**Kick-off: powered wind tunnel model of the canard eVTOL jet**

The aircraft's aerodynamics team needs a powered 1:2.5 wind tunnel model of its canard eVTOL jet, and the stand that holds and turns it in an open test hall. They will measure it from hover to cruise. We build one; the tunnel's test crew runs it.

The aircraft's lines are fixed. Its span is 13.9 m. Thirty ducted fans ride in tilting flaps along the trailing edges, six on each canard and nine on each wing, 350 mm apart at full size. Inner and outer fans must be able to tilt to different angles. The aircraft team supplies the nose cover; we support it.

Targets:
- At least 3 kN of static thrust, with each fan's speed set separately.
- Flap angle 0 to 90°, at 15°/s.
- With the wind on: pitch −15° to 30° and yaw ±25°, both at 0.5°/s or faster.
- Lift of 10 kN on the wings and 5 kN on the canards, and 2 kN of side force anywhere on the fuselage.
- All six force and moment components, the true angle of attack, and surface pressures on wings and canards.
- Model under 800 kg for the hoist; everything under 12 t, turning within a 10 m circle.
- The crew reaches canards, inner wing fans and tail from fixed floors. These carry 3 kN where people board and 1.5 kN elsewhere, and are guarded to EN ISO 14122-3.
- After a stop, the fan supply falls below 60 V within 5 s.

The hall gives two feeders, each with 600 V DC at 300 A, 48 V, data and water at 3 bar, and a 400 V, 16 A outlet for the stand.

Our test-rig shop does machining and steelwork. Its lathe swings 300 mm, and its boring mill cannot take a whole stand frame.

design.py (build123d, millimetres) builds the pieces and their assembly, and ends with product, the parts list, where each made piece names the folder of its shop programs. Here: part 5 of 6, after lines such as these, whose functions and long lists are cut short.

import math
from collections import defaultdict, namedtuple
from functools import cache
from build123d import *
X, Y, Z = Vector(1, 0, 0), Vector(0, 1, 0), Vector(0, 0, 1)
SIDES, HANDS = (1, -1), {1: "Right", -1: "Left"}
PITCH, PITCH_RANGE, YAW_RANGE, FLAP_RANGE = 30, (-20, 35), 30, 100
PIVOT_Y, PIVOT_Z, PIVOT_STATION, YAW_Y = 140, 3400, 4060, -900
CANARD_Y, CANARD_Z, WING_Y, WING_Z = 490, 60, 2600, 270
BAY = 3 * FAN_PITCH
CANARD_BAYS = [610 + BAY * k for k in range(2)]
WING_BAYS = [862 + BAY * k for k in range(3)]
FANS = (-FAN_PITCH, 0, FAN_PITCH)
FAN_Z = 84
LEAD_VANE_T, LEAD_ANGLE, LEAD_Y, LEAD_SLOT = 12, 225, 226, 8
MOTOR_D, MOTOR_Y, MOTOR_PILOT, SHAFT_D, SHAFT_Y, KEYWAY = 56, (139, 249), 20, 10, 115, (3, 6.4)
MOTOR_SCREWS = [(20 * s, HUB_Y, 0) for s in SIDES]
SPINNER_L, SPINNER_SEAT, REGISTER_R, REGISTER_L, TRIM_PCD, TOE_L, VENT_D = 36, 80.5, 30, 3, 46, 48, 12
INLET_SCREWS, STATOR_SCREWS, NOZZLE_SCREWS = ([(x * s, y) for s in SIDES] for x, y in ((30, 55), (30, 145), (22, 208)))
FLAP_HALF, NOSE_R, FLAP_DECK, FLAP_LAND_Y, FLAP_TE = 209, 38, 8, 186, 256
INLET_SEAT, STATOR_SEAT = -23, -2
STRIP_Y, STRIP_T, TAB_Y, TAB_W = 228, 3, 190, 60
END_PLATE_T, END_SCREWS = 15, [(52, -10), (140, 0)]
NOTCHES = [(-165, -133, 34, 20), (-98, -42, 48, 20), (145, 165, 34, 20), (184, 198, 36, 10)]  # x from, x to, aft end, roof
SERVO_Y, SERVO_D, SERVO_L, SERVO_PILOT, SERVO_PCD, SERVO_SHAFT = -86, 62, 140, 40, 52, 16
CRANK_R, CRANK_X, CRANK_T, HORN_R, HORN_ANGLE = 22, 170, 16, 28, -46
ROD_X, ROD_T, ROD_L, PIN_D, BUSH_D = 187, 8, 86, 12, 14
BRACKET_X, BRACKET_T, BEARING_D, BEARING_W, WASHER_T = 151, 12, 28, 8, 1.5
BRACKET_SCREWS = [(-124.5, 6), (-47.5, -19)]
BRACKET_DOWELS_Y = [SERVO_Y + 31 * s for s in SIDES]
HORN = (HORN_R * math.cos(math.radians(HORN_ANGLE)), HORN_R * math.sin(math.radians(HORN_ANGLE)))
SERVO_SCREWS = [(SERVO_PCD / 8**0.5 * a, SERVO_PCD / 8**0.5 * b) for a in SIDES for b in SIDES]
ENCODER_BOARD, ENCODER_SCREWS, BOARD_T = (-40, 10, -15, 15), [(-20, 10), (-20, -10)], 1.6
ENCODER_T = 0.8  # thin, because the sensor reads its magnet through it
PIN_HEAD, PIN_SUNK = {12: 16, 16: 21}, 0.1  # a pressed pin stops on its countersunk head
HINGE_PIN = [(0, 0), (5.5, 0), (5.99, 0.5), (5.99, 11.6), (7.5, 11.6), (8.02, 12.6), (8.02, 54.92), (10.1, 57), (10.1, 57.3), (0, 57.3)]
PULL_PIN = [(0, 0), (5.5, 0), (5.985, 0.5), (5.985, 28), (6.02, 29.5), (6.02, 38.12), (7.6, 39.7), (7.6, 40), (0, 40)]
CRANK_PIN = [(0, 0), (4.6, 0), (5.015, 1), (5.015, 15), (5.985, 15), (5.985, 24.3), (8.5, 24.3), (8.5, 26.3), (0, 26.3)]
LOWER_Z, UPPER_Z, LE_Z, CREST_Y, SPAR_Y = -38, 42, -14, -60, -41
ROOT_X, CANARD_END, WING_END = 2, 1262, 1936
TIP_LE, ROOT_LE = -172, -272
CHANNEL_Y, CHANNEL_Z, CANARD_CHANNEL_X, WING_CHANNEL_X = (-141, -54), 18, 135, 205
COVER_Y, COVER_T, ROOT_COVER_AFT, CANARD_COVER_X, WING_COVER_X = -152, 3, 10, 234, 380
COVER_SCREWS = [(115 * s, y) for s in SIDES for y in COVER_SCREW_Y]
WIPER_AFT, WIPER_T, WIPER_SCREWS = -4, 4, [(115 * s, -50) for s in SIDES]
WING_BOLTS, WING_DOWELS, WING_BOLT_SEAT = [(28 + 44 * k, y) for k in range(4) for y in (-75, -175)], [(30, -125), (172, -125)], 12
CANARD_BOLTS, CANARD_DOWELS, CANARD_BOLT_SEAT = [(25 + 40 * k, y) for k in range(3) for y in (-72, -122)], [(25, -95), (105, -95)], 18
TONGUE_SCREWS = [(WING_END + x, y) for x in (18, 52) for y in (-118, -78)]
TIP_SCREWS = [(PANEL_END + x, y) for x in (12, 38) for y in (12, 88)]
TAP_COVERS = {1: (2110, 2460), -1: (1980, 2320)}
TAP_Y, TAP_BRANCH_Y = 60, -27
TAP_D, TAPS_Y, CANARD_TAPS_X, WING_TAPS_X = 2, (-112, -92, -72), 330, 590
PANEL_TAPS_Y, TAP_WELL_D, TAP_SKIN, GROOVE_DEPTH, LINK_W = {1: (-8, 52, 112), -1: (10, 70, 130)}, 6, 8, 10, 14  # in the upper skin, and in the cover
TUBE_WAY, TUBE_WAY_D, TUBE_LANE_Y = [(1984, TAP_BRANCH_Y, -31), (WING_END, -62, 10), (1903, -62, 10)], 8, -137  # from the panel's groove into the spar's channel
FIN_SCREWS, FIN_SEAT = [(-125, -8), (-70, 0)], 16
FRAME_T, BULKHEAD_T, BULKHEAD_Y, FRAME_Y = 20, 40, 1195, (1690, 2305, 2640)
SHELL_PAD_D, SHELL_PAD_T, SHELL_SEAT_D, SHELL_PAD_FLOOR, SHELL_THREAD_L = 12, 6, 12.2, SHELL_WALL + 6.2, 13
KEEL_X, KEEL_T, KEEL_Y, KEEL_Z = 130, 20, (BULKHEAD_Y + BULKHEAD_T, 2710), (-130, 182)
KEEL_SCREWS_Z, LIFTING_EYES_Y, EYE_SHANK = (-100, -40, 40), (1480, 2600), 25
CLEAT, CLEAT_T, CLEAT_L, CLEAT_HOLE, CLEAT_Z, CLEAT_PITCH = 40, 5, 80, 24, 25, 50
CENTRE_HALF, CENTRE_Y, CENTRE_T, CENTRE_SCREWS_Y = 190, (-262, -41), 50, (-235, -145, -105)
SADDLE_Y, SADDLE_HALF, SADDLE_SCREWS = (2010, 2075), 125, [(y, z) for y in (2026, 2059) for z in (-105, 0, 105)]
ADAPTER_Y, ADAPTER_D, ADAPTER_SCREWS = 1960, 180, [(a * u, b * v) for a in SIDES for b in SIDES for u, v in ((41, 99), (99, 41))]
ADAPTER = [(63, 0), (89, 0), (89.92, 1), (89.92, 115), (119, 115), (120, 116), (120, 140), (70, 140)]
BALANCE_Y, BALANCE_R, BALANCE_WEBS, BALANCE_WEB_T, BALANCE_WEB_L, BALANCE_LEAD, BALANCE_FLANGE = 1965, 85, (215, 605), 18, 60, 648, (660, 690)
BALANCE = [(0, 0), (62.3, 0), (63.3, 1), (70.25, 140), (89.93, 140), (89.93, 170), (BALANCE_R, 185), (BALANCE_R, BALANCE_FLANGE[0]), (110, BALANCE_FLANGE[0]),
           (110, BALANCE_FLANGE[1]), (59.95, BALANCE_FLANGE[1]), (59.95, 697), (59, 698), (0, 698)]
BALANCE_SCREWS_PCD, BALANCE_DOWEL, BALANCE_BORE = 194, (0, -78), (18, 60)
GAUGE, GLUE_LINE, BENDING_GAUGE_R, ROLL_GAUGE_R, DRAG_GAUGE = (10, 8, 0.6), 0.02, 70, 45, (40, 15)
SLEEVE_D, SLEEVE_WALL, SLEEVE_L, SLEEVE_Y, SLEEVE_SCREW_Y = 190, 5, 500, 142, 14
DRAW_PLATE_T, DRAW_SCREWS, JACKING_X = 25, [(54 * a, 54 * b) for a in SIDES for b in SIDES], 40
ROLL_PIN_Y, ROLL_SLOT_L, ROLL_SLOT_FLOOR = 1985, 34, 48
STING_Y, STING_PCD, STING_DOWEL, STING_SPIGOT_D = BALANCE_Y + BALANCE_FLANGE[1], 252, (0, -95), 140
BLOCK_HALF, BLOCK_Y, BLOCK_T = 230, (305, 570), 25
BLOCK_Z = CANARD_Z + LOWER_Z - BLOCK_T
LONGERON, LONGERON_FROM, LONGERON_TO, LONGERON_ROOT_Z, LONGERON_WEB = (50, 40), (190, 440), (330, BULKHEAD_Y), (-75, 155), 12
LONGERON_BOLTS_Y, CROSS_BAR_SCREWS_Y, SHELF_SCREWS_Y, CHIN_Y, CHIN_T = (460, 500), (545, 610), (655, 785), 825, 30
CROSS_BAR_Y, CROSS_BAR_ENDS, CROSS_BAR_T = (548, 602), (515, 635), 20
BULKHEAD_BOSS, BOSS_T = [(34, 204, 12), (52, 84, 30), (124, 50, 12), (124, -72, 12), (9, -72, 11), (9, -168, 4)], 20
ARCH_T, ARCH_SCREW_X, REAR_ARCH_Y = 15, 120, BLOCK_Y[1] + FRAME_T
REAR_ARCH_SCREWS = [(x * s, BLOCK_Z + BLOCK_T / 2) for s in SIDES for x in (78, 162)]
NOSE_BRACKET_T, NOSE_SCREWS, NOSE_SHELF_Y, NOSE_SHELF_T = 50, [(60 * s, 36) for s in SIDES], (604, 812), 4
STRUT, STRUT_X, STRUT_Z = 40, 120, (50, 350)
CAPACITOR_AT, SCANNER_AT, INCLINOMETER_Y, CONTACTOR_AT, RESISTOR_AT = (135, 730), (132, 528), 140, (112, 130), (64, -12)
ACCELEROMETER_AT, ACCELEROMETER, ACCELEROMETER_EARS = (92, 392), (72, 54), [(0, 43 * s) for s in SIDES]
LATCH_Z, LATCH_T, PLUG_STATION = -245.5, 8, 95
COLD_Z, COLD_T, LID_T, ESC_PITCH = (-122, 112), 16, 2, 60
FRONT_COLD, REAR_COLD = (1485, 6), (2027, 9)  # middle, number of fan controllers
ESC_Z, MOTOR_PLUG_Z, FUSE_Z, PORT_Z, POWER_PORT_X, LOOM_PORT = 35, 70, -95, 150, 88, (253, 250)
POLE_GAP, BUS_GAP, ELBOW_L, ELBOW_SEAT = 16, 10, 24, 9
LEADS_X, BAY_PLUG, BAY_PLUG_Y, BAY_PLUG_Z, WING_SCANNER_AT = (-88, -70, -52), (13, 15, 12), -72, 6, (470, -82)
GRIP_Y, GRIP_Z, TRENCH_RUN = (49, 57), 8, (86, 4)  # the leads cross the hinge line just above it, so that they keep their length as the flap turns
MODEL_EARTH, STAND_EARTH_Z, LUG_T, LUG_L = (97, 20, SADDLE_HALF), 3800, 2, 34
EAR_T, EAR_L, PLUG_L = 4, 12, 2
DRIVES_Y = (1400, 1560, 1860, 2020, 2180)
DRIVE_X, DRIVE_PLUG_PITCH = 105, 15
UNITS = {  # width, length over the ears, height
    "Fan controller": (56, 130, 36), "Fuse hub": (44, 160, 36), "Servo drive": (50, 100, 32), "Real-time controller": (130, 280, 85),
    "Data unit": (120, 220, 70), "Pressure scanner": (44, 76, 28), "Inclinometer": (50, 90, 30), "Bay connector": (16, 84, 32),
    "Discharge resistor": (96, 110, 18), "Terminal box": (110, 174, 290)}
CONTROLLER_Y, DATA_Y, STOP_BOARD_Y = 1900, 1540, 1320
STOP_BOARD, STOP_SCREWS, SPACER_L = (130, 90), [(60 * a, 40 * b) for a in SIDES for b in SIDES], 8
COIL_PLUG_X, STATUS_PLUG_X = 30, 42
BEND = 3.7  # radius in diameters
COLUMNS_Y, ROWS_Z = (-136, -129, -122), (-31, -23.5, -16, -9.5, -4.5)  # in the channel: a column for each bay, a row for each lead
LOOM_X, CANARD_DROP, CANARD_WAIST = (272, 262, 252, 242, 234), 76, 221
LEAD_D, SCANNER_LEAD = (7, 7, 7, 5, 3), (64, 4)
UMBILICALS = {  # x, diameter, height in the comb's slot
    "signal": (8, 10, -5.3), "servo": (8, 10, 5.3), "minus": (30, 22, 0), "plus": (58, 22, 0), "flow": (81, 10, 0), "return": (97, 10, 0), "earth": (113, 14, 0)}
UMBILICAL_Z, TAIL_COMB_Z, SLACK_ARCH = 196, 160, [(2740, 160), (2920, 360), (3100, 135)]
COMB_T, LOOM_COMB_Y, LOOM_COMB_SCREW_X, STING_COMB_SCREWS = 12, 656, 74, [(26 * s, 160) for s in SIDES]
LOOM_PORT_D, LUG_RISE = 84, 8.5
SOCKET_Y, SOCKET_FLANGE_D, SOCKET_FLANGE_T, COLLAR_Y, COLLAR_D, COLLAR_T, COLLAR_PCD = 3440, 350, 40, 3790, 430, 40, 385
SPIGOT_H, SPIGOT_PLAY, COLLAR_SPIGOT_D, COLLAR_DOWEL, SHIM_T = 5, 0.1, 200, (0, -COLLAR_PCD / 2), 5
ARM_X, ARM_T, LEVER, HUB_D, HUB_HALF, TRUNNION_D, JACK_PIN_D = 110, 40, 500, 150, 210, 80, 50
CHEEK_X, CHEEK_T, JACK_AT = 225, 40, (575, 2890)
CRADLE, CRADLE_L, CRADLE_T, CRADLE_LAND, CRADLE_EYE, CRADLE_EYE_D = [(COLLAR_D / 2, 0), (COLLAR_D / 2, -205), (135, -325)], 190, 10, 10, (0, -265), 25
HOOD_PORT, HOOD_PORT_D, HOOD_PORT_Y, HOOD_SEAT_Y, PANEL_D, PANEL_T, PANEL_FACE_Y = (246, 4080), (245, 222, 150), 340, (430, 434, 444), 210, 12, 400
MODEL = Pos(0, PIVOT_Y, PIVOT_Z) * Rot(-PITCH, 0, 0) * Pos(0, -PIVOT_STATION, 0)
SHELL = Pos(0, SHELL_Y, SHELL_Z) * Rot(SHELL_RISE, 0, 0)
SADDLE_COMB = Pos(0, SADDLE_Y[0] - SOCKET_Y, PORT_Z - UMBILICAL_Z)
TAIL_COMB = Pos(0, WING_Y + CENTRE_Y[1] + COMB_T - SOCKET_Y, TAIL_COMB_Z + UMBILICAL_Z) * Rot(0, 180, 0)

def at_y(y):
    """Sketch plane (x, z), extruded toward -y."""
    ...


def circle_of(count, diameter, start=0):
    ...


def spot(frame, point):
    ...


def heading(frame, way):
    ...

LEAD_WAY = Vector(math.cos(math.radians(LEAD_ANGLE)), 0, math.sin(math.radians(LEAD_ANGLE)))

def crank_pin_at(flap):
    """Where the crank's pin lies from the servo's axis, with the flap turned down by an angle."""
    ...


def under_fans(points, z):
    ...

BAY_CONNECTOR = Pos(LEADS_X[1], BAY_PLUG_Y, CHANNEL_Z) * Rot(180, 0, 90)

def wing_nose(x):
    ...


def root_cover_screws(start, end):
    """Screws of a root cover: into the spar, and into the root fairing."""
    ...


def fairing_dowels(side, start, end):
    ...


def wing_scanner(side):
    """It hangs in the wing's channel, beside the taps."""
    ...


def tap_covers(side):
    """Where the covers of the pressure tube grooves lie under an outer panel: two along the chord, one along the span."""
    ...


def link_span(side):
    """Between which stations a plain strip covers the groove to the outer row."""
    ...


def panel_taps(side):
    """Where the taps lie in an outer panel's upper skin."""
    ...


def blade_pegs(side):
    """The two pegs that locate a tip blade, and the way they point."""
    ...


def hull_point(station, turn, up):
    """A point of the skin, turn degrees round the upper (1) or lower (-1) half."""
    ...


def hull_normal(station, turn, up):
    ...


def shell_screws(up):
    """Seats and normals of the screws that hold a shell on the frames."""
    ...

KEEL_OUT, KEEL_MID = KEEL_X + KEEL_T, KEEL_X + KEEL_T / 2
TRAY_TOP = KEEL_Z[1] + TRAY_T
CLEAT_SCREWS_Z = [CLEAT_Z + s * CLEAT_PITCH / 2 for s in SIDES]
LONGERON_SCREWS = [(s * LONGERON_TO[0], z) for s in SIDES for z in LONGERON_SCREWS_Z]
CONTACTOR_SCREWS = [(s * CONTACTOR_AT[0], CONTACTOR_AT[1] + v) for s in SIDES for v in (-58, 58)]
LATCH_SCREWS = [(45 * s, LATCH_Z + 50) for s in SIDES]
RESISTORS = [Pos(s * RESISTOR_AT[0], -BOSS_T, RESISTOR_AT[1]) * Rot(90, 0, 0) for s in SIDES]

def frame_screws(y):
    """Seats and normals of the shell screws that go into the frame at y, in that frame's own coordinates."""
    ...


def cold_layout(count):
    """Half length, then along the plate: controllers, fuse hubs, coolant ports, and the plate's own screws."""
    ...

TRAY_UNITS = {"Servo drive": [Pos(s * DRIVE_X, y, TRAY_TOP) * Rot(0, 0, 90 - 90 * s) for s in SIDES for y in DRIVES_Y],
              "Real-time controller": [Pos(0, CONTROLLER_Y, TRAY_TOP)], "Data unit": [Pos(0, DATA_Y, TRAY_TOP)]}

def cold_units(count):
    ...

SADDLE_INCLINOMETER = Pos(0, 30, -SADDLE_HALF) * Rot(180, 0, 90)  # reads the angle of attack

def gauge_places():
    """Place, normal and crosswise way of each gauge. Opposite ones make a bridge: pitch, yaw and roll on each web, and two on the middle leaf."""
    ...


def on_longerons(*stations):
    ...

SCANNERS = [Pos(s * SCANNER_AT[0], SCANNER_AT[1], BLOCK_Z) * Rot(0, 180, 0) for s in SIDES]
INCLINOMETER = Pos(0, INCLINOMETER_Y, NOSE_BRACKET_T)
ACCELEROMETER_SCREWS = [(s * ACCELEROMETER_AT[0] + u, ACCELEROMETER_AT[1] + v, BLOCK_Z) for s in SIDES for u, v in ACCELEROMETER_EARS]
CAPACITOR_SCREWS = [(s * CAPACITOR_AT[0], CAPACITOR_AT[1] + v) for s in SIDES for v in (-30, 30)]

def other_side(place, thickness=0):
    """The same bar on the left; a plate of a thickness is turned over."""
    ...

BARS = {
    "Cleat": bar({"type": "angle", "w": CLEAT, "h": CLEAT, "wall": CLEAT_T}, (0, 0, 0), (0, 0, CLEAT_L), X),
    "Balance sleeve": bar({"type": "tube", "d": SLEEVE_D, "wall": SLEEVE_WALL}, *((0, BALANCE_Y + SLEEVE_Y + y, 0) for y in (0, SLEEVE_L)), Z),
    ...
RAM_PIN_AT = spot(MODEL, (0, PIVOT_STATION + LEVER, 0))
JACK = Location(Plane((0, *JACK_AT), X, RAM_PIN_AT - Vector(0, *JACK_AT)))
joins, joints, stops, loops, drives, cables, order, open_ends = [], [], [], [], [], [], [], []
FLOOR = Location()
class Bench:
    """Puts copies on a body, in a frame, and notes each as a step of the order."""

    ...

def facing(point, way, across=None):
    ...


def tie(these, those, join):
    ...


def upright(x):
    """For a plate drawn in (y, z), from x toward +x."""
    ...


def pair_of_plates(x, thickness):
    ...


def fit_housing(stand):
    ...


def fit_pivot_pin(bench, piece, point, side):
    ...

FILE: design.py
def build_head():
    """The jack, the pitch head, the sting and the balance."""
    stand, model = Bench("yaw", FLOOR, order), Bench("pitch", MODEL, order)
    head = model.aside()
    hub = head.put("Pivot hub", [facing((0, PIVOT_STATION, 0), X, Z)])
    arms = [head.weld("Head arm", hub, [Pos(0, PIVOT_STATION, 0) * at], s * X, 130)[0] for s, at in zip(SIDES, pair_of_plates(ARM_X, ARM_T))]
    plate = head.weld("Head plate", arms, [Location(at_y(COLLAR_Y + COLLAR_T + ARM_T))], -Y)
    head.weld("Cradle", plate, [Location(at_y(COLLAR_Y + COLLAR_T + ARM_T + CRADLE_L))], -Z, 200)
    for s in SIDES:
        head.put("Pivot bush", [facing((s * HUB_HALF, PIVOT_STATION, 0), s * X, Y)], s * X, 90, "press", hub)
    head.put("Grease nipple", [(0, PIVOT_STATION, HUB_D / 2)], travel=20)
    jack = Bench("jack", JACK, head.steps)
    case = jack.put("Screw jack", way=-Z, travel=200)
    ram = jack.on("ram").put("Jack ram", together=True)
    head.put("Jack shim", [facing((s * ARM_X, PIVOT_STATION + LEVER, 0), -s * X) for s in SIDES], travel=150)
    fit_pivot_pin(head, "Ram pin", (ARM_X + ARM_T, PIVOT_STATION + LEVER, 0), 1)
    stand.group("head", head, Z, 1300)
    stand.put("Pivot shim", [facing((s * CHEEK_X, PIVOT_Y, PIVOT_Z), -s * X) for s in SIDES], travel=220)
    stand.put("Jack shim", [facing((s * CHEEK_X, *JACK_AT), -s * X) for s in SIDES], -Z, 200)
    fit_pivot_pin(stand, "Trunnion shaft", (CHEEK_X + CHEEK_T, PIVOT_Y, PIVOT_Z), 1)
    for s in SIDES:
        fit_pivot_pin(stand, "Jack pin", (s * (CHEEK_X + CHEEK_T), *JACK_AT), s)
    fit_housing(stand)
    stand.hinge("pitch", "yaw", (0, PIVOT_Y, PIVOT_Z), -X, range=[a - PITCH for a in PITCH_RANGE])
    stand.hinge("jack", "yaw", (0, *JACK_AT), X)
    joints.append({"name": "ram", "type": "slide", "on": "jack", "moves": "ram", "at": JACK.position, "axis": heading(JACK, Z), "range": [-36, 422]})
    loops.append({"between": ["ram", "pitch"], "at": RAM_PIN_AT, "axis": X})
    drives.append({"joint": "pitch", "by": case + ram, "rated": 28000, "peak": 37000, "speed": 1, "brake": True})  # 75 and 100 kN on a lever of 374 mm at least

    socket = model.aside()
    collar = socket.put("Sting collar", [Location(at_y(COLLAR_Y + COLLAR_T))])
    flange = socket.weld("Socket flange", socket.weld("Sting socket", collar, way=-Y), [Location(at_y(SOCKET_Y + SOCKET_FLANGE_T))], -Y)

    def dowel(at, y, into):
        model.put("Dowel 16x40", [facing((at[0], y + 20, at[1]), -Y)], -Y, 40, "press", into)

    dowel(COLLAR_DOWEL, COLLAR_Y + COLLAR_T, plate)
    model.group("socket", socket, -Y)
    model.screws("Cap screw M20x70", [(x, COLLAR_Y, z) for x, z in circle_of(12, COLLAR_PCD, 15)], -Y)
    dowel(STING_DOWEL, SOCKET_Y, flange)
    sting = model.put("Sting", [(0, STING_Y, 0)], -Y)
    model.screws("Cap screw M16x70", [(x, SOCKET_Y - 40, z) for x, z in circle_of(12, STING_PCD, 15)], -Y)
    fit_comb(model, -1)

    dowel(BALANCE_DOWEL, STING_Y, sting)
    balance = model.aside(at=Pos(0, BALANCE_Y, 0))
    core = balance.put("Balance core")
    for point, normal, across in gauge_places():
        balance.put("Strain gauge", [facing(point + normal * GLUE_LINE, normal, across)], [normal * 3, across * math.copysign(90, across.dot(point))], join="glue", to=core)
    model.group("balance", balance, -Y)
    for s in SIDES:
        heads = [facing((x, BALANCE_Y + BALANCE_FLANGE[0], z), -Y) for x, z in circle_of(12, BALANCE_SCREWS_PCD, 15) if s * x > 0]
        model.put("Cap screw M12x50", heads, [-Y * 55, s * X * 200])
    model.put("Balance sleeve", [BARS["Balance sleeve"].place], -Y, SLEEVE_Y + SLEEVE_L + 10)
    for s in SIDES:
        model.screws("Countersunk screw M5x20", [(0, BALANCE_Y + SLEEVE_Y + SLEEVE_SCREW_Y, s * SLEEVE_D / 2)], s * Z)


def fit_comb(bench, end):
    """A comb that is screwed on from the front (-1) or the rear (1)."""
    bench.put("Sting comb", way=end * Y, travel=20)
    bench.sleeved("Comb sleeve", "Cap screw M8x30", [(x, SOCKET_Y - COMB_T * (end < 0), z) for x, z in STING_COMB_SCREWS], end * Y)


def fit_shell_spacers(bench, y, frame):
    for seat, normal in frame_screws(y):
        bench.put("Shell spacer", [facing(seat - normal * SHELL_PAD_FLOOR, normal)], normal, 15, "glue", frame)

def build_backbone(model):
    """Adapter, saddle, side plates and frames."""
    saddle = model.on(at=Pos(0, SADDLE_Y[0], 0))
    saddle.put("Balance saddle")
    adapter = model.put("Balance adapter", [(0, ADAPTER_Y, 0)], Y, 130)
    model.screws("Cap screw M12x50", [(x, ADAPTER_Y + ADAPTER[-1][1], z) for x, z in ADAPTER_SCREWS], Y)
    for s in SIDES:
        model.put("Pull pin", [facing((0, ROLL_PIN_Y, s * (ADAPTER[2][0] - PIN_SUNK - PULL_PIN[-1][1])), s * Z)], s * Z, 60, "press", adapter)
        saddle.earth((s * MODEL_EARTH[0], *MODEL_EARTH[1:]), Z)
    model.put("Draw plate", [(0, ADAPTER_Y, 0)], -Y)
    model.screws("Cap screw M10x40", [(x, ADAPTER_Y - DRAW_PLATE_T, z) for x, z in DRAW_SCREWS], -Y)
    fit_comb(model.on(at=SADDLE_COMB), -1)
    for s, hand in HANDS.items():
        model.put(f"{hand} backbone plate", [(s * KEEL_X, 0, 0)], s * X)
        model.screws("Countersunk screw M12x40", [(s * KEEL_OUT, y, z) for y, z in SADDLE_SCREWS], s * X)
    for y, piece in zip(FRAME_Y[::-1], ("Rear frame", "Wing frame", "Middle frame")):
        frame = model.aside(at=Pos(0, y, 0))
        fit_shell_spacers(frame, y, frame.put(piece))
        frame.put("Cleat", [facing((s * KEEL_OUT, FRAME_T, CLEAT_Z - s * CLEAT_L / 2), s * Z, s * X) for s in SIDES], Y)
        frame.screws("Cap screw M6x20", [(s * (KEEL_OUT + CLEAT_HOLE), FRAME_T + CLEAT_T, z) for s in SIDES for z in CLEAT_SCREWS_Z], Y)
        model.group(piece.lower(), frame, -Y, y - KEEL_Y[0] + 80)
        for s in SIDES:
            model.screws("Cap screw M6x20", [(s * (KEEL_OUT + CLEAT_T), y + FRAME_T + CLEAT_HOLE, z) for z in CLEAT_SCREWS_Z], s * X)
    saddle.boxes("Inclinometer", [SADDLE_INCLINOMETER])


def build_nose(model):
    """Bulkhead, longerons, canard centre block and what they carry."""
    nose, under = model.aside(), BLOCK_Z - LONGERON[1]
    frame = nose.on(at=Pos(0, BULKHEAD_Y, 0))
    fit_shell_spacers(frame, BULKHEAD_Y, frame.put("Bulkhead"))
    frame.boxes("Discharge resistor", RESISTORS)
    nose.put("Grommet", [(s * LOOM_PORT[0], BULKHEAD_Y, LOOM_PORT[1]) for s in SIDES], -Y)
    nose.put("Contactor", [(s * CONTACTOR_AT[0], BULKHEAD_Y, CONTACTOR_AT[1]) for s in SIDES], -Y)
    nose.screws("Cap screw M6x20", [(x, BULKHEAD_Y - 6, z) for x, z in CONTACTOR_SCREWS], -Y)
    for hand in HANDS.values():
        nose.put(f"{hand} longeron", [BARS[f"{hand} longeron"].place], -Y)
    nose.screws("Cap screw M8x60", [(x, BULKHEAD_Y + BULKHEAD_T, z) for x, z in LONGERON_SCREWS], Y)
    shelf = model.aside()
    shelf.put("Nose shelf")
    shelf.put("Link capacitor", [(s * CAPACITOR_AT[0], CAPACITOR_AT[1], BLOCK_Z) for s in SIDES], -Z)
    shelf.screws("Cap screw M6x16", [(x, y, BLOCK_Z + NOSE_SHELF_T) for x, y in CAPACITOR_SCREWS], Z)
    shelf.put("Loom comb", way=-Z)
    shelf.screws("Tapping screw 4.2x16", [(s * LOOM_COMB_SCREW_X, LOOM_COMB_Y, BLOCK_Z + NOSE_SHELF_T) for s in SIDES], Z)
    nose.group("nose shelf", shelf)
    nose.screws("Cap screw M8x30", [(x, y, BLOCK_Z + NOSE_SHELF_T) for x, y in on_longerons(*SHELF_SCREWS_Y)], Z)
    nose.put("Nose strut", [BARS["Nose strut"].place, other_side(BARS["Nose strut"].place)], -Y)
    nose.screws("Cap screw M8x60", [(s * STRUT_X, BULKHEAD_Y + BULKHEAD_T, STRUT_Z[1]) for s in SIDES], Y)
    model.group("nose truss", nose, -Y)
    model.screws("Cap screw M10x60", [(s * KEEL_MID, BULKHEAD_Y, z) for s in SIDES for z in KEEL_SCREWS_Z], -Y)
    carrier = model.aside()
    centre = carrier.put("Canard centre block")
    carrier.put("Rear arch", way=Y)
    carrier.screws("Cap screw M10x40", [(x, REAR_ARCH_Y, z) for x, z in REAR_ARCH_SCREWS], Y)
    model.group("canard carrier", carrier, -Y, 200)
    model.screws("Cap screw M10x60", [(x, y, under) for x, y in on_longerons(*LONGERON_BOLTS_Y)], -Z)
    model.screws("Cap screw M8x40", [(s * STRUT_X, BLOCK_Y[1], STRUT_Z[0]) for s in SIDES], -Y)
    model.boxes("Pressure scanner", SCANNERS)
    model.put("Cross bar", way=-Z)
    model.screws("Cap screw M8x40", [(x, y, under - CROSS_BAR_T) for x, y in on_longerons(*CROSS_BAR_SCREWS_Y)], -Z)
    model.put("Chin frame", way=-Z)
    model.screws("Cap screw M8x55", [(x, y, BLOCK_Z) for x, y in on_longerons(CHIN_Y)], Z)
    tip = model.aside()
    tip.put("Front arch")
    tip.put("Nose bracket", way=-Y)
    tip.screws("Cap screw M8x30", [(x, BLOCK_Y[0], z) for x, z in NOSE_SCREWS], Y)
    tip.boxes("Inclinometer", [INCLINOMETER])
    model.group("nose tip", tip, -Y)
    model.screws("Cap screw M8x30", [(s * ARCH_SCREW_X, BLOCK_Y[0] - ARCH_T, BLOCK_Z + BLOCK_T / 2) for s in SIDES], -Y)
    model.put("Accelerometer", [(s * ACCELEROMETER_AT[0], ACCELEROMETER_AT[1], BLOCK_Z) for s in SIDES], -Z)
    model.screws("Cap screw M4x10", [Vector(p) - Z * EAR_T for p in ACCELEROMETER_SCREWS], -Z)
    return centre


def build_electrics(model):
    """Cold plates with the fan controllers, and the tray with drives, computers and the stop board."""
    for s, hand in HANDS.items():
        for end, (y, count) in (("Front", FRONT_COLD), ("Rear", REAR_COLD)):
            *_, ports, screws = cold_layout(count)
            wall = model.on(at=facing((s * KEEL_OUT, y, 0), s * X, s * Y))
            brazed, fitted = wall.aside(), wall.aside()
            plate = brazed.put(f"{end} cold plate")
            brazed.put(f"{end} cold lid", way=-Z, join="braze", to=plate)
            fitted.group(f"{hand} {end} brazing".lower(), brazed)
            fitted.put("Hose elbow", [(u, COLD_Z[1], LID_T + COLD_T / 2) for u in ports], Y, 20)
            wall.group(f"{hand} {end} cooler".lower(), fitted, Z, 300)
            wall.screws("Countersunk screw M6x35", [(u, v, LID_T + COLD_T) for u, v in screws], Z)
            for name, spots in cold_units(count).items():
                wall.boxes(name, spots)
    for name, spots in TRAY_UNITS.items():
        model.boxes(name, spots)
    board = model.on(at=Pos(0, STOP_BOARD_Y, TRAY_TOP))
    board.put("Board spacer", [(x, y, 0) for x, y in STOP_SCREWS], travel=20)
    board.put("Stop board", [(0, 0, SPACER_L)], travel=20)
    board.screws("Cap screw M3x16", [(x, y, SPACER_L + BOARD_T) for x, y in STOP_SCREWS], Z)


def build_fan(flap, name, x):
    unit = flap.aside(at=Pos(x, 0, FAN_Z))
    spool = unit.on(name)
    unit.put("Stator")
    motor = unit.put("Fan motor", way=Y)
    shaft = spool.put("Fan shaft", together=True)
    unit.put("Button screw M4x10", [facing(p, -Y) for p in MOTOR_SCREWS], -Y, 50)
    spool.put("Rotor", way=-Y, travel=40)
    spool.put("Spinner", way=-Y, travel=30)
    spool.screws("Cap screw M5x45", [(0, SPINNER_SEAT, 0)], -Y)
    unit.put("Tail cone", way=Y, travel=80)
    unit.put("Nozzle", way=Y, travel=240)
    unit.put("Inlet", way=-Y, travel=70)
    flap.group(name, unit)
    unit.hinge(name, flap.body, (0, MOTOR_Y[0] + 20, 0), -Y)
    drives.append({"joint": name, "by": motor + shaft, "rated": 3.2, "peak": 4.5, "speed": 150000})


def build_flap(bay, name, end_plates):
    """One flap with its hinges, drive and three fans; end_plates lists the ends that close a row."""
    flap_name, crank_name, rod_name = (f"{name} {part}" for part in ("flap", "crank", "rod"))
    throw = crank_pin_at(0)
    crank_pin, to_key = (SERVO_Y + throw.Y, throw.Z), -throw.normalized()

    def bracket(piece, side, bearing, width):
        bench = bay.aside()
        plate = bench.put(piece, [(BRACKET_X if side > 0 else -BRACKET_X - BRACKET_T, 0, 0)])
        at = [facing((side * (BRACKET_X + BRACKET_T - width), 0, 0), side * X)]
        bench.put(f"{bearing} outer ring", at, side * X, 20, "press", plate)
        return bench, plate, bench.on(flap_name).put(f"{bearing} inner ring", at, together=True)

    idle, _, idle_ring = bracket("Idle bracket", -1, "Bearing", BEARING_W)
    idle.put("Encoder board", [upright(-BRACKET_X)], X, 20)
    idle.screws("Cap screw M3x10", [(ENCODER_T - BRACKET_X, y, z) for y, z in ENCODER_SCREWS], X)

    drive, plate, drive_ring = bracket("Drive bracket", 1, "Needle", BRACKET_T)
    for pin, y in zip(("Dowel 5x12", "Diamond pin 5x12"), BRACKET_DOWELS_Y):
        drive.put(pin, [Pos(BRACKET_X + BRACKET_T / 2, y, CHANNEL_Z - 6) * Rot(0, 0, 90)], Z, 20, "press", plate)
    servo = drive.put("Servo", [facing((BRACKET_X, SERVO_Y, 0), X, Y)], -X, 50)
    crank = drive.on(crank_name)
    output = crank.put("Servo output", [facing((BRACKET_X, SERVO_Y, 0), X, to_key)], together=True)
    drive.screws("Cap screw M5x20", [(BRACKET_X + BRACKET_T, SERVO_Y + y, z) for y, z in SERVO_SCREWS], X)
    lever, rod = crank.aside(), crank.aside(rod_name)
    arm = lever.put("Crank", [facing((CRANK_X, SERVO_Y, 0), X, to_key)])
    link = rod.put("Pushrod", [facing((ROD_X, *crank_pin), X, Vector(0, *HORN) - Vector(0, *crank_pin))])
    rod.put("Rod bush", [facing((ROD_X, *pin), X) for pin in (crank_pin, HORN)], X, 20, "press", link)
    lever.group(rod_name, rod, X, 20)
    lever.put("Crank pin", [facing((CRANK_X + CRANK_T - CRANK_PIN[3][1], *crank_pin), X)], X, 40, "press", arm)
    drive.group(crank_name, lever, X, 30)
    aside = to_key.cross(X)
    crank.screws("Set screw M5x6", [Vector(CRANK_X + CRANK_T / 2, SERVO_Y, 0) - aside * (SERVO_SHAFT / 2 + 6)], -aside)

    flap = bay.aside(flap_name)
    body = flap.put("Flap body")
    flap.put("Lead grip", travel=40, join="glue", to=body)
    flap.group(f"{name} idle hinge", idle, -Y, 70)
    flap.group(f"{name} drive", drive, -Y, 80)
    tip = FLAP_HALF - PIN_SUNK - HINGE_PIN[-1][1]
    sensed = flap.aside(at=facing((-tip, 0, 0), -X))
    pin = sensed.put("Sensor pin")
    sensed.put("Magnet", way=-Z, travel=10, join="glue", to=pin)
    flap.group(f"{name} sensed pin", sensed, -X, 70)
    tie(pin, body, "press")
    flap.put("Thrust washer", [facing((NOTCHES[2][1], 0, 0), -X)], -Z, 60)
    pin += flap.put("Hinge pin", [facing((tip, 0, 0), X)], X, 70, "press", body)
    tie(pin, idle_ring + drive_ring, "glue")  # retaining compound
    flap.put("Pull pin", [facing((FLAP_HALF - PIN_SUNK - PULL_PIN[-1][1], *HORN), X)], X, 50, "press", body)
    for s in end_plates:
        flap.put("End plate", [(FLAP_HALF if s > 0 else -FLAP_HALF - END_PLATE_T, 0, 0)], s * X, 20)
        flap.screws("Button screw M6x25", [(s * (FLAP_HALF + END_PLATE_T), y, z) for y, z in END_SCREWS], s * X)

    bay.hinge(flap_name, "pitch", (0, 0, 0), -X, range=[0, FLAP_RANGE])
    bay.hinge(crank_name, "pitch", (BRACKET_X, SERVO_Y, 0), -X, range=[0, math.ceil(throw.get_angle(crank_pin_at(FLAP_RANGE)))])
    bay.hinge(rod_name, crank_name, (ROD_X + ROD_T / 2, *crank_pin), X)
    loops.append({"between": [rod_name, flap_name], "at": spot(bay.frame, (ROD_X + ROD_T / 2, *HORN)), "axis": X})
    drives.append({"joint": flap_name, "by": servo + output, "rated": 61, "peak": 85, "speed": 20, "brake": True})  # the servo's 50 and 70 N m, by 28:22 at least, less friction

    for k, x in enumerate(FANS, 1):
        build_fan(flap, f"{name} fan {k}", x)
    flap.screws("Cap screw M5x20", under_fans(STATOR_SCREWS, STATOR_SEAT), -Z)
    flap.screws("Tapping screw 4.2x45", under_fans(INLET_SCREWS, INLET_SEAT), -Z)
    flap.put("Trailing strip", way=-Z, travel=20)
    flap.screws("Tapping screw 4.2x22", under_fans(NOZZLE_SCREWS, -STRIP_T), -Z)
    bay.boxes("Bay connector", [BAY_CONNECTOR])
    bay.group(flap_name, flap, -Z, 200)
    for (y, z), piece in zip(BRACKET_SCREWS, ("Cap screw M5x20", "Cap screw M5x45")):
        bay.screws(piece, [(s * (BRACKET_X + BRACKET_T / 2), y, z) for s in SIDES], -Z)
    bay.put("Channel cover", way=-Z, travel=20)
    bay.screws("Countersunk screw M3x10", [(x, y, LOWER_Z) for x, y in COVER_SCREWS], -Z)
    bay.put("Wiper strip", travel=20)
    bay.screws("Countersunk screw M3x10", [(x, y, UPPER_Z) for x, y in WIPER_SCREWS], Z)


def bay_name(hand, kind, k):
    return f"{hand.lower()} {kind} {k + 1}"


def build_row(row, spar, side, kind, bays, cover_x):
    """The flaps of one wing or canard, and its root fairing."""
    hand, inner = HANDS[side], bays[0] - BAY / 2
    for k, x in enumerate(bays):
        build_flap(row.on(at=Pos(side * x, 0, 0)), bay_name(hand, kind, k), [-side] * (k == 0) + [side] * (k == len(bays) - 1))
    into_spar, into_fairing = root_cover_screws(cover_x, inner)
    row.put("Dowel 12x60", [facing(Vector(p) - Y * 20, Y) for p in fairing_dowels(side, cover_x, inner)], Y, 30, "press", spar)
    row.put(f"{hand} {kind} fairing", way=[Y * 45, Z * 200])
    row.put(f"{kind.capitalize()} root cover", [(side * (cover_x + inner) / 2, 0, 0)], -Z, 20)
    row.screws("Tapping screw 4.2x16", [(side * x, y, LOWER_Z) for x, y in into_fairing], -Z)
    row.screws("Countersunk screw M3x10", [(side * x, y, LOWER_Z) for x, y in into_spar], -Z)


def build_wings(model, canard_block):
    canards, wings = model.on(at=Pos(0, CANARD_Y, CANARD_Z)), model.on(at=Pos(0, WING_Y, WING_Z))
    for pin, (x, y) in zip(("Dowel 10x40", "Diamond pin 10x40"), CANARD_DOWELS):
        canards.put(pin, [(s * x, y, LOWER_Z - 20) for s in SIDES], Z, 40, "press", canard_block)
    centre = model.aside()
    wing_block = centre.put("Wing centre block", [(0, WING_Y, KEEL_Z[1])])
    fit_comb(centre.on(at=TAIL_COMB), 1)
    model.group("wing carrier", centre, Z, 300)
    wings.screws("Countersunk screw M10x70", [(s * KEEL_MID, y, LOWER_Z) for s in SIDES for y in CENTRE_SCREWS_Y], Z)
    for pin, (x, y) in zip(("Dowel 16x40", "Diamond pin 16x40"), WING_DOWELS):
        wings.put(pin, [(s * x, y, LOWER_Z - 20) for s in SIDES], Z, 40, "press", wing_block)
    for s, hand in HANDS.items():
        spar = canards.put(f"{hand} canard")
        canards.screws("Cap screw M10x75", [(s * x, y, CANARD_BOLT_SEAT) for x, y in CANARD_BOLTS], Z)
        build_row(canards, spar, s, "canard", CANARD_BAYS, CANARD_COVER_X)
        canards.put(f"{hand} canard fin", way=s * X)
        canards.sleeved("Fin sleeve", "Cap screw M6x30", [(s * (CANARD_END + FIN_SEAT), y, z) for y, z in FIN_SCREWS], s * X)
        spar = wings.put(f"{hand} wing", travel=250)
        wings.screws("Cap screw M16x80", [(s * x, y, WING_BOLT_SEAT) for x, y in WING_BOLTS], Z)
        wings.boxes("Pressure scanner", [wing_scanner(s)])
        build_row(wings, spar, s, "wing", WING_BAYS, WING_COVER_X)
        panel = wings.put(f"{hand} outer panel")
        long_covers, short_cover = tap_covers(s)
        wings.put("Long tap cover", long_covers, -Z, 20, "glue", panel)
        wings.put("Short tap cover", [short_cover], -Z, 20, "glue", panel)
        wings.put(f"{hand} link cover", [(s * sum(link_span(s)) / 2, TAP_BRANCH_Y, LOWER_Z)], -Z, 20, "glue", panel)
        wings.screws("Countersunk screw M8x45", [(s * x, y, LOWER_Z) for x, y in TONGUE_SCREWS], -Z)
        tip = wings.put(f"{hand} wing tip")
        wings.screws("Tapping screw 4.2x16", [(s * x, y, LOWER_Z + 4) for x, y in TIP_SCREWS], -Z)
        wings.put(f"{hand} tip blade", way=-blade_pegs(s)[1], travel=40, join="glue", to=tip)


def build_shell(model):
    shell = model.on(at=SHELL)
    upper, lower = shell.aside(), shell.aside()
    cover = upper.put("Rear upper cover", way=Y, join="glue", to=upper.put("Front upper cover"))
    upper.put("Tail cap", way=-Z, travel=200, join="glue", to=cover)
    shell.group("upper cover", upper, Z, 500)
    belly = lower.put("Front belly shell")
    lower.put("Rear belly shell", way=Y, join="glue", to=belly)
    shell.group("belly shell", lower, -Z, 600)
    for up in SIDES:
        for seat, normal in shell_screws(up):
            shell.screws("Countersunk screw M5x25", [seat], normal)
    normal = hull_normal(PLUG_STATION, 90, -1)
    shell.put("Datum button", [facing(hull_point(PLUG_STATION, 90, -1), normal)], normal, 20, "glue", belly)
    model.put("Belly latch", [BARS["Belly latch"].place], -Y)
    model.screws("Cap screw M6x20", [(x, BULKHEAD_Y - LATCH_T, z) for x, z in LATCH_SCREWS], -Y)


# ---------------------------------------------------------------- cables and hoses
# Ties, and the sleeves round the looms where they pass an edge, are left out

UNIT_FACE_X = KEEL_OUT + LID_T + COLD_T
BUS_X, CAN_X, DRIVE_PLUG_Z, SIGNAL_Z, BOARD_PLUG_Z = UNIT_FACE_X + 22, UNIT_FACE_X + 33, TRAY_TOP + 20, TRAY_TOP + 50, TRAY_TOP + SPACER_L + BOARD_T + 3


def on_body(body, frame, *points):
    return [(body, spot(frame, point)) for point in points]


def in_model(side, *points):
    return on_body("pitch", MODEL, *((side * x, y, z) for x, y, z in points))


def on_stand(side, *points):
    return on_body("yaw", FLOOR, *((side * x, y, z) for x, y, z in points))


def lay(diameter, corners, finish="black rubber"):
    """A cable from end to end, round the corners between."""
    ways = [(b - a).normalized() for (_, a), (_, b) in zip(corners, corners[1:])]
    through = [[*corners[0], ways[0]]]
    for (body, corner), before, after in zip(corners[1:], ways, ways[1:]):
        lead = max(BEND * diameter * math.tan(math.radians(before.get_angle(after)) / 2), diameter)
        through += [[body, corner - before * lead, before], [body, corner + after * lead, after]]
    cables.append({"d": diameter, "finish": finish, "through": [*through, [*corners[-1], ways[-1]]]})


def plug_y(unit, y, end):
    return y + end * (UNITS[unit][1] / 2 - EAR_L + PLUG_L)


def wire_bay(side, name, frame, column, loom, controllers, drive_y):
    """Three motor leads through the hinge line, then the servo's and the encoder's; loom(x, y) gives the way through the fuselage."""
    y = COLUMNS_Y[column]
    reach = UNITS["Bay connector"][0] / 2 + BAY_PLUG[2]

    def through_fuselage(row):
        level = spot(MODEL.inverse() * frame, (0, y, ROWS_Z[row]))
        way = loom(LOOM_X[row], level.Y)
        return [(way[0][0], level.Y, level.Z), *way]

    for row, (fan, x, plug) in enumerate(zip(FANS, LEADS_X, controllers)):
        motor, way = Vector(fan, LEAD_Y, FAN_Z), through_fuselage(row)
        trench = [(fan - 58, *TRENCH_RUN), (x, *TRENCH_RUN)] if fan else [(x, *TRENCH_RUN)]
        lay(LEAD_D[row], on_body(f"{name} flap", frame, motor + LEAD_WAY * (MOTOR_D / 2), motor + LEAD_WAY * 92, (fan - 60, 122, 13), *trench, (x, sum(GRIP_Y) / 2, GRIP_Z))
            + on_body("pitch", frame, (x, -40, BAY_PLUG_Z), (x, BAY_PLUG_Y + reach, BAY_PLUG_Z)))
        lay(LEAD_D[row], on_body("pitch", frame, (x, BAY_PLUG_Y - reach, BAY_PLUG_Z), (x, y, ROWS_Z[row]))
            + in_model(side, *way, (LOOM_X[row], plug, way[-1][2]), (LOOM_X[row], plug, MOTOR_PLUG_Z), (UNIT_FACE_X + UNITS["Fan controller"][2] + PLUG_L, plug, MOTOR_PLUG_Z)))
    servo, encoder = [(BRACKET_X - SERVO_L, SERVO_Y, -5), (-15, SERVO_Y + 3, -5), (-15, y, ROWS_Z[3])], [(-148, -38, 0), (-144, -70, 0), (-128, y, ROWS_Z[4])]
    for row, start, plug in ((3, servo, drive_y - 15), (4, encoder, drive_y + 15)):
        way = through_fuselage(row)
        lay(LEAD_D[row], on_body("pitch", frame, *start)
            + in_model(side, *way, (LOOM_X[row], plug, way[-1][2]), (LOOM_X[row], plug, DRIVE_PLUG_Z), (DRIVE_X + UNITS["Servo drive"][0] / 2 + PLUG_L, plug, DRIVE_PLUG_Z)))


def umbilical(side, kind, start, lane_y, socket):
    """Into its lane at lane_y, through the combs in the model, out of the tail, through the sting's comb, and in a slack loop to the housing.
    It crosses from the weighed model to the sting in a free arch."""
    (x, diameter, rise), u, v = UMBILICALS[kind], HOOD_PORT[0] + socket[0], HOOD_PORT[1] + socket[1]
    lane = [(lane_y, PORT_Z), (2420, PORT_Z), (2500, TAIL_COMB_Z), *SLACK_ARCH, (3285, SLACK_ARCH[-1][1]), (3385, UMBILICAL_Z), (3620, UMBILICAL_Z), (3760, 240), (3900, 240)]
    lay(diameter, in_model(side, *start, *((x, y, z + rise) for y, z in lane)) + on_stand(side, (u - 70, 320, 3630), (u, 150, v), (u, PANEL_FACE_Y, v)))


def tap_tubes(side, frame, x, nose, way):
    """Tubes of 0.5 mm bore, cemented flush into a spar's taps; way(spread) leads them on to the scanner."""
    for k, y in enumerate(TAPS_Y):
        skin = LE_Z + (UPPER_Z - LE_Z) * math.sqrt(1 - ((y - CREST_Y) / (nose - CREST_Y)) ** 2)
        lay(1.6, on_body("pitch", frame, *((side * u, v, w) for u, v, w in ((x, y, skin), (x, y, 0), *way(2.5 * (k - 1))))), "white plastic")


def panel_tubes(side):
    """From an outer panel's twelve taps, along the front wall of the wing's channel, to the scanner."""
    lower = [Vector(side * x, y, LOWER_Z) for x in TAP_COVERS[side] for y in PANEL_TAPS_Y[-1]]
    (groove, joint, channel), (x, y) = (Vector(p) for p in TUBE_WAY), WING_SCANNER_AT
    for k, tap in enumerate(panel_taps(side) + lower):
        row, u, v = abs(tap.X), 1.6 * (k % 3 - 1), 1.6 * (k // 3 - 1.5)
        way = [(row, tap.Y, tap.Z), (row, tap.Y, groove.Z + v), (max(row, groove.X + 4), groove.Y + u + 8 * (row < groove.X), groove.Z + v),
               *(p + (0, u, v) for p in (groove, joint, channel)), (channel.X + u, TUBE_LANE_Y + u, channel.Z + v), (x + 90, TUBE_LANE_Y + u, channel.Z + v),
               (x + 60, y + u, v), (plug_y("Pressure scanner", x, 1), y + u, v)]
        lay(1.6, on_body("pitch", MODEL * Pos(0, WING_Y, WING_Z), *((side * a, b, c) for a, b, c in way)), "white plastic")


def wire_balance():
    """The gauges' leads run under the sleeve to the cross hole. Their cable leaves through the sting, so that it carries no load past the gauges."""
    for point, normal, _ in gauge_places():
        side, up, tab = math.copysign(1, point.X), math.copysign(1, point.Z), point + normal * GAUGE[2]
        turn = 42 if normal.Y else 12 + abs(point.X) / 8

        def under_sleeve(angle, y):
            return Vector(0, y, up * (BALANCE_R + 2.6)).rotate(Axis.Y, side * up * angle)
        out = tab + (X * side * 18 + normal if normal.Y else normal * 8)
        lay(1.2, on_body("pitch", MODEL * Pos(0, BALANCE_Y, 0), tab, out, under_sleeve(turn, point.Y + 12), *(under_sleeve(a, BALANCE_LEAD) for a in (turn, turn / 2, 1)),
                         (side * 1.5, BALANCE_LEAD, up * 3)))
    u, v = HOOD_PORT[0] - 40, HOOD_PORT[1] - 45
    lay(8, in_model(-1, (0, BALANCE_Y + BALANCE[-1][1] - BALANCE_BORE[1], 0), (0, 3920, 0), (0, 3920, 170)) + on_stand(-1, (100, 300, 3760), (u, 150, v), (u, PANEL_FACE_Y, v)))

def wire_side(side):
    hand = HANDS[side]
    (front, front_hubs, front_ports), (rear, rear_hubs, rear_ports) = ([sorted(y + u for u in row) for row in cold_layout(count)[1:4]] for y, count in (FRONT_COLD, REAR_COLD))
    for column, k in enumerate(reversed(range(len(CANARD_BAYS)))):
        z = -34 + 9 * column

        def under_nose(x, y):
            return [(x - CANARD_DROP, y, z), (x - CANARD_DROP, 402, z), (x - CANARD_WAIST, 530, z), (x - CANARD_WAIST, 880, z), (x, 1150, z + 280)]
        wire_bay(side, bay_name(hand, "canard", k), MODEL * Pos(side * CANARD_BAYS[k], CANARD_Y, CANARD_Z), column, under_nose, front[3 * column:], DRIVES_Y[column])
    for column, k in enumerate(reversed(range(len(WING_BAYS)))):
        wire_bay(side, bay_name(hand, "wing", k), MODEL * Pos(side * WING_BAYS[k], WING_Y, WING_Z), column, lambda x, y: [(x, y, 168 - 10 * column)], rear[3 * column:], DRIVES_Y[-1 - column])

    # 600 V: housing, contactor, capacitor and its discharge resistor, earth, fuse hubs, fan controllers
    hubs, terminal_y = front_hubs + rear_hubs, BULKHEAD_Y - 80
    plus, minus = (CONTACTOR_AT[1] + s * POLE_GAP for s in SIDES)
    umbilical(side, "plus", [(POWER_PORT_X, BULKHEAD_Y, plus), (POWER_PORT_X, 1255, plus)], 1330, (10, 12))
    umbilical(side, "minus", [(POWER_PORT_X, BULKHEAD_Y, minus), (POWER_PORT_X, 1260, minus), (UMBILICALS["minus"][0], 1350, minus)], 1460, (-18, -10))
    for s, z in zip(SIDES, (plus, minus)):
        x = CAPACITOR_AT[0] - s * BUS_GAP
        lay(16, in_model(side, (x, CAPACITOR_AT[1] + 49, -30), (x, 920, -30), (88, 1050 - s * BUS_GAP, z), (88, terminal_y, z)))
    x, y = RESISTOR_AT[0], BULKHEAD_Y - BOSS_T - 12
    lay(5, in_model(side, (x, y, plug_y("Discharge resistor", RESISTOR_AT[1], 1)), (x, y, CONTACTOR_AT[1] - 64), (CONTACTOR_AT[0] - 29, y, CONTACTOR_AT[1] - 38)))
    x, y, z = Vector(MODEL_EARTH) + (0, SADDLE_Y[0] + LUG_L, LUG_RISE)
    umbilical(side, "earth", [(x, y, z), (x, 2270, z)], 2350, (20, -40))
    for y, z, bus_z in ((1025, plus, FUSE_Z - BUS_GAP), (1050, minus, FUSE_Z + BUS_GAP)):
        lay(16, in_model(side, (130, terminal_y, z), (130, y, z), (BUS_X, y, bus_z), (BUS_X, plug_y("Fuse hub", hubs[0], -1), bus_z)))
        for a, b in zip(hubs, hubs[1:]):
            lay(16, in_model(side, (BUS_X, plug_y("Fuse hub", a, 1), bus_z), (BUS_X, plug_y("Fuse hub", b, -1), bus_z)))
    for y in front + rear:
        lay(7, in_model(side, (BUS_X, y, FUSE_Z + UNITS["Fuse hub"][0] / 2 + PLUG_L), (BUS_X, y, plug_y("Fan controller", ESC_Z, -1))))

    # Coolant: through the front and the rear cold plate in series
    seat = KEEL_OUT + LID_T + COLD_T / 2 - ELBOW_SEAT
    umbilical(side, "flow", [(seat, front_ports[0], PORT_Z)], front_ports[0], (38, 30))
    lay(10, in_model(side, *((x, y, PORT_Z) for x, y in ((seat, front_ports[1]), (100, front_ports[1]), (100, rear_ports[0]), (seat, rear_ports[0])))))
    umbilical(side, "return", [(seat, rear_ports[1], PORT_Z)], rear_ports[1], (54, -20))

    # Through the five servo drives: 48 V from the housing, safe torque off from the stop board, and CAN from the controller, which goes on to the fuse hubs
    power_x, can_x = DRIVE_X - DRIVE_PLUG_PITCH, DRIVE_X + DRIVE_PLUG_PITCH
    first, last = plug_y("Servo drive", DRIVES_Y[0], -1), plug_y("Servo drive", DRIVES_Y[-1], 1)
    umbilical(side, "servo", [(power_x, last, DRIVE_PLUG_Z), (power_x, 2260, DRIVE_PLUG_Z)], 2300, (-20, 48))
    lay(4, in_model(side, (STOP_BOARD[0] / 2 - 4, STOP_BOARD_Y, BOARD_PLUG_Z), (DRIVE_X, STOP_BOARD_Y, DRIVE_PLUG_Z), (DRIVE_X, first, DRIVE_PLUG_Z)))
    lay(4, in_model(side, (45, plug_y("Real-time controller", CONTROLLER_Y, 1), SIGNAL_Z), (45, 2260, SIGNAL_Z), (can_x, 2260, DRIVE_PLUG_Z), (can_x, last, DRIVE_PLUG_Z)))
    for a, b in zip(DRIVES_Y, DRIVES_Y[1:]):
        for x, diameter in ((power_x, 10), (DRIVE_X, 4), (can_x, 4)):
            lay(diameter, in_model(side, (x, plug_y("Servo drive", a, 1), DRIVE_PLUG_Z), (x, plug_y("Servo drive", b, -1), DRIVE_PLUG_Z)))
    lay(4, in_model(side, (can_x, first, DRIVE_PLUG_Z), (can_x, 1285, DRIVE_PLUG_Z), (CAN_X, 1285, DRIVE_PLUG_Z),
                    (CAN_X, 1285, FUSE_Z), (CAN_X, plug_y("Fuse hub", hubs[0], -1) + PLUG_L, FUSE_Z)))
    for a, b in zip(hubs, hubs[1:]):
        lay(4, in_model(side, (CAN_X, plug_y("Fuse hub", a, 1) - PLUG_L, FUSE_Z), (CAN_X, plug_y("Fuse hub", b, -1) + PLUG_L, FUSE_Z)))

    # The contactor's coil and mirror contact, the accelerometer, and the pressure scanners with their tubes
    lay(4, in_model(side, (COIL_PLUG_X, STOP_BOARD_Y - STOP_BOARD[1] / 2 + 4, BOARD_PLUG_Z), (COIL_PLUG_X, 1260, BOARD_PLUG_Z), (COIL_PLUG_X, 1245, 250), (COIL_PLUG_X, 1190, 250),
                    (95, 1150, 250), (95, 1150, CONTACTOR_AT[1] + 45)))
    lay(4, in_model(side, (45, plug_y("Data unit", DATA_Y, -1), SIGNAL_Z), (45, 1100, SIGNAL_Z), (SCANNER_LEAD[0], 860, -21), (SCANNER_LEAD[0], 620, -21), (SCANNER_AT[0], 620, -21),
                    (SCANNER_AT[0], plug_y("Pressure scanner", SCANNER_AT[1], 1), -21)))
    (x, y), gap_y, z = ACCELEROMETER_AT, (REAR_ARCH_Y + NOSE_SHELF_Y[0]) / 2, BLOCK_Z - 14
    lay(4, in_model(side, (18, plug_y("Data unit", DATA_Y, -1), SIGNAL_Z), (18, 1100, SIGNAL_Z), (x, 820, -z), (x, gap_y, -z), (x, gap_y, z), (x, y + ACCELEROMETER[0] / 2 + PLUG_L, z)))
    inlet = plug_y("Pressure scanner", SCANNER_AT[1], -1) - CANARD_Y
    tap_tubes(side, MODEL * Pos(0, CANARD_Y, CANARD_Z), CANARD_TAPS_X, TIP_LE,
              lambda u: [(260, u - 112, 0), (150, u - 112, 0), (150, u - 112, u - 71), (SCANNER_AT[0] + u, inlet - 25, u - 71), (SCANNER_AT[0] + u, inlet, -81)])
    x, y = WING_SCANNER_AT
    tap_tubes(side, MODEL * Pos(0, WING_Y, WING_Z), WING_TAPS_X, wing_nose(WING_TAPS_X),
              lambda u: [(x + 70, y + u, 0), (plug_y("Pressure scanner", x, 1), y + u, 0)])
    panel_tubes(side)
    lay(4, in_model(side, (plug_y("Pressure scanner", x, -1), WING_Y + y, WING_Z), (220, WING_Y + y, WING_Z), (220, WING_Y + y, 222), (220, 1740, 222), (18, 1740, 222),
                    (18, 1690, SIGNAL_Z), (18, plug_y("Data unit", DATA_Y, 1), SIGNAL_Z)))
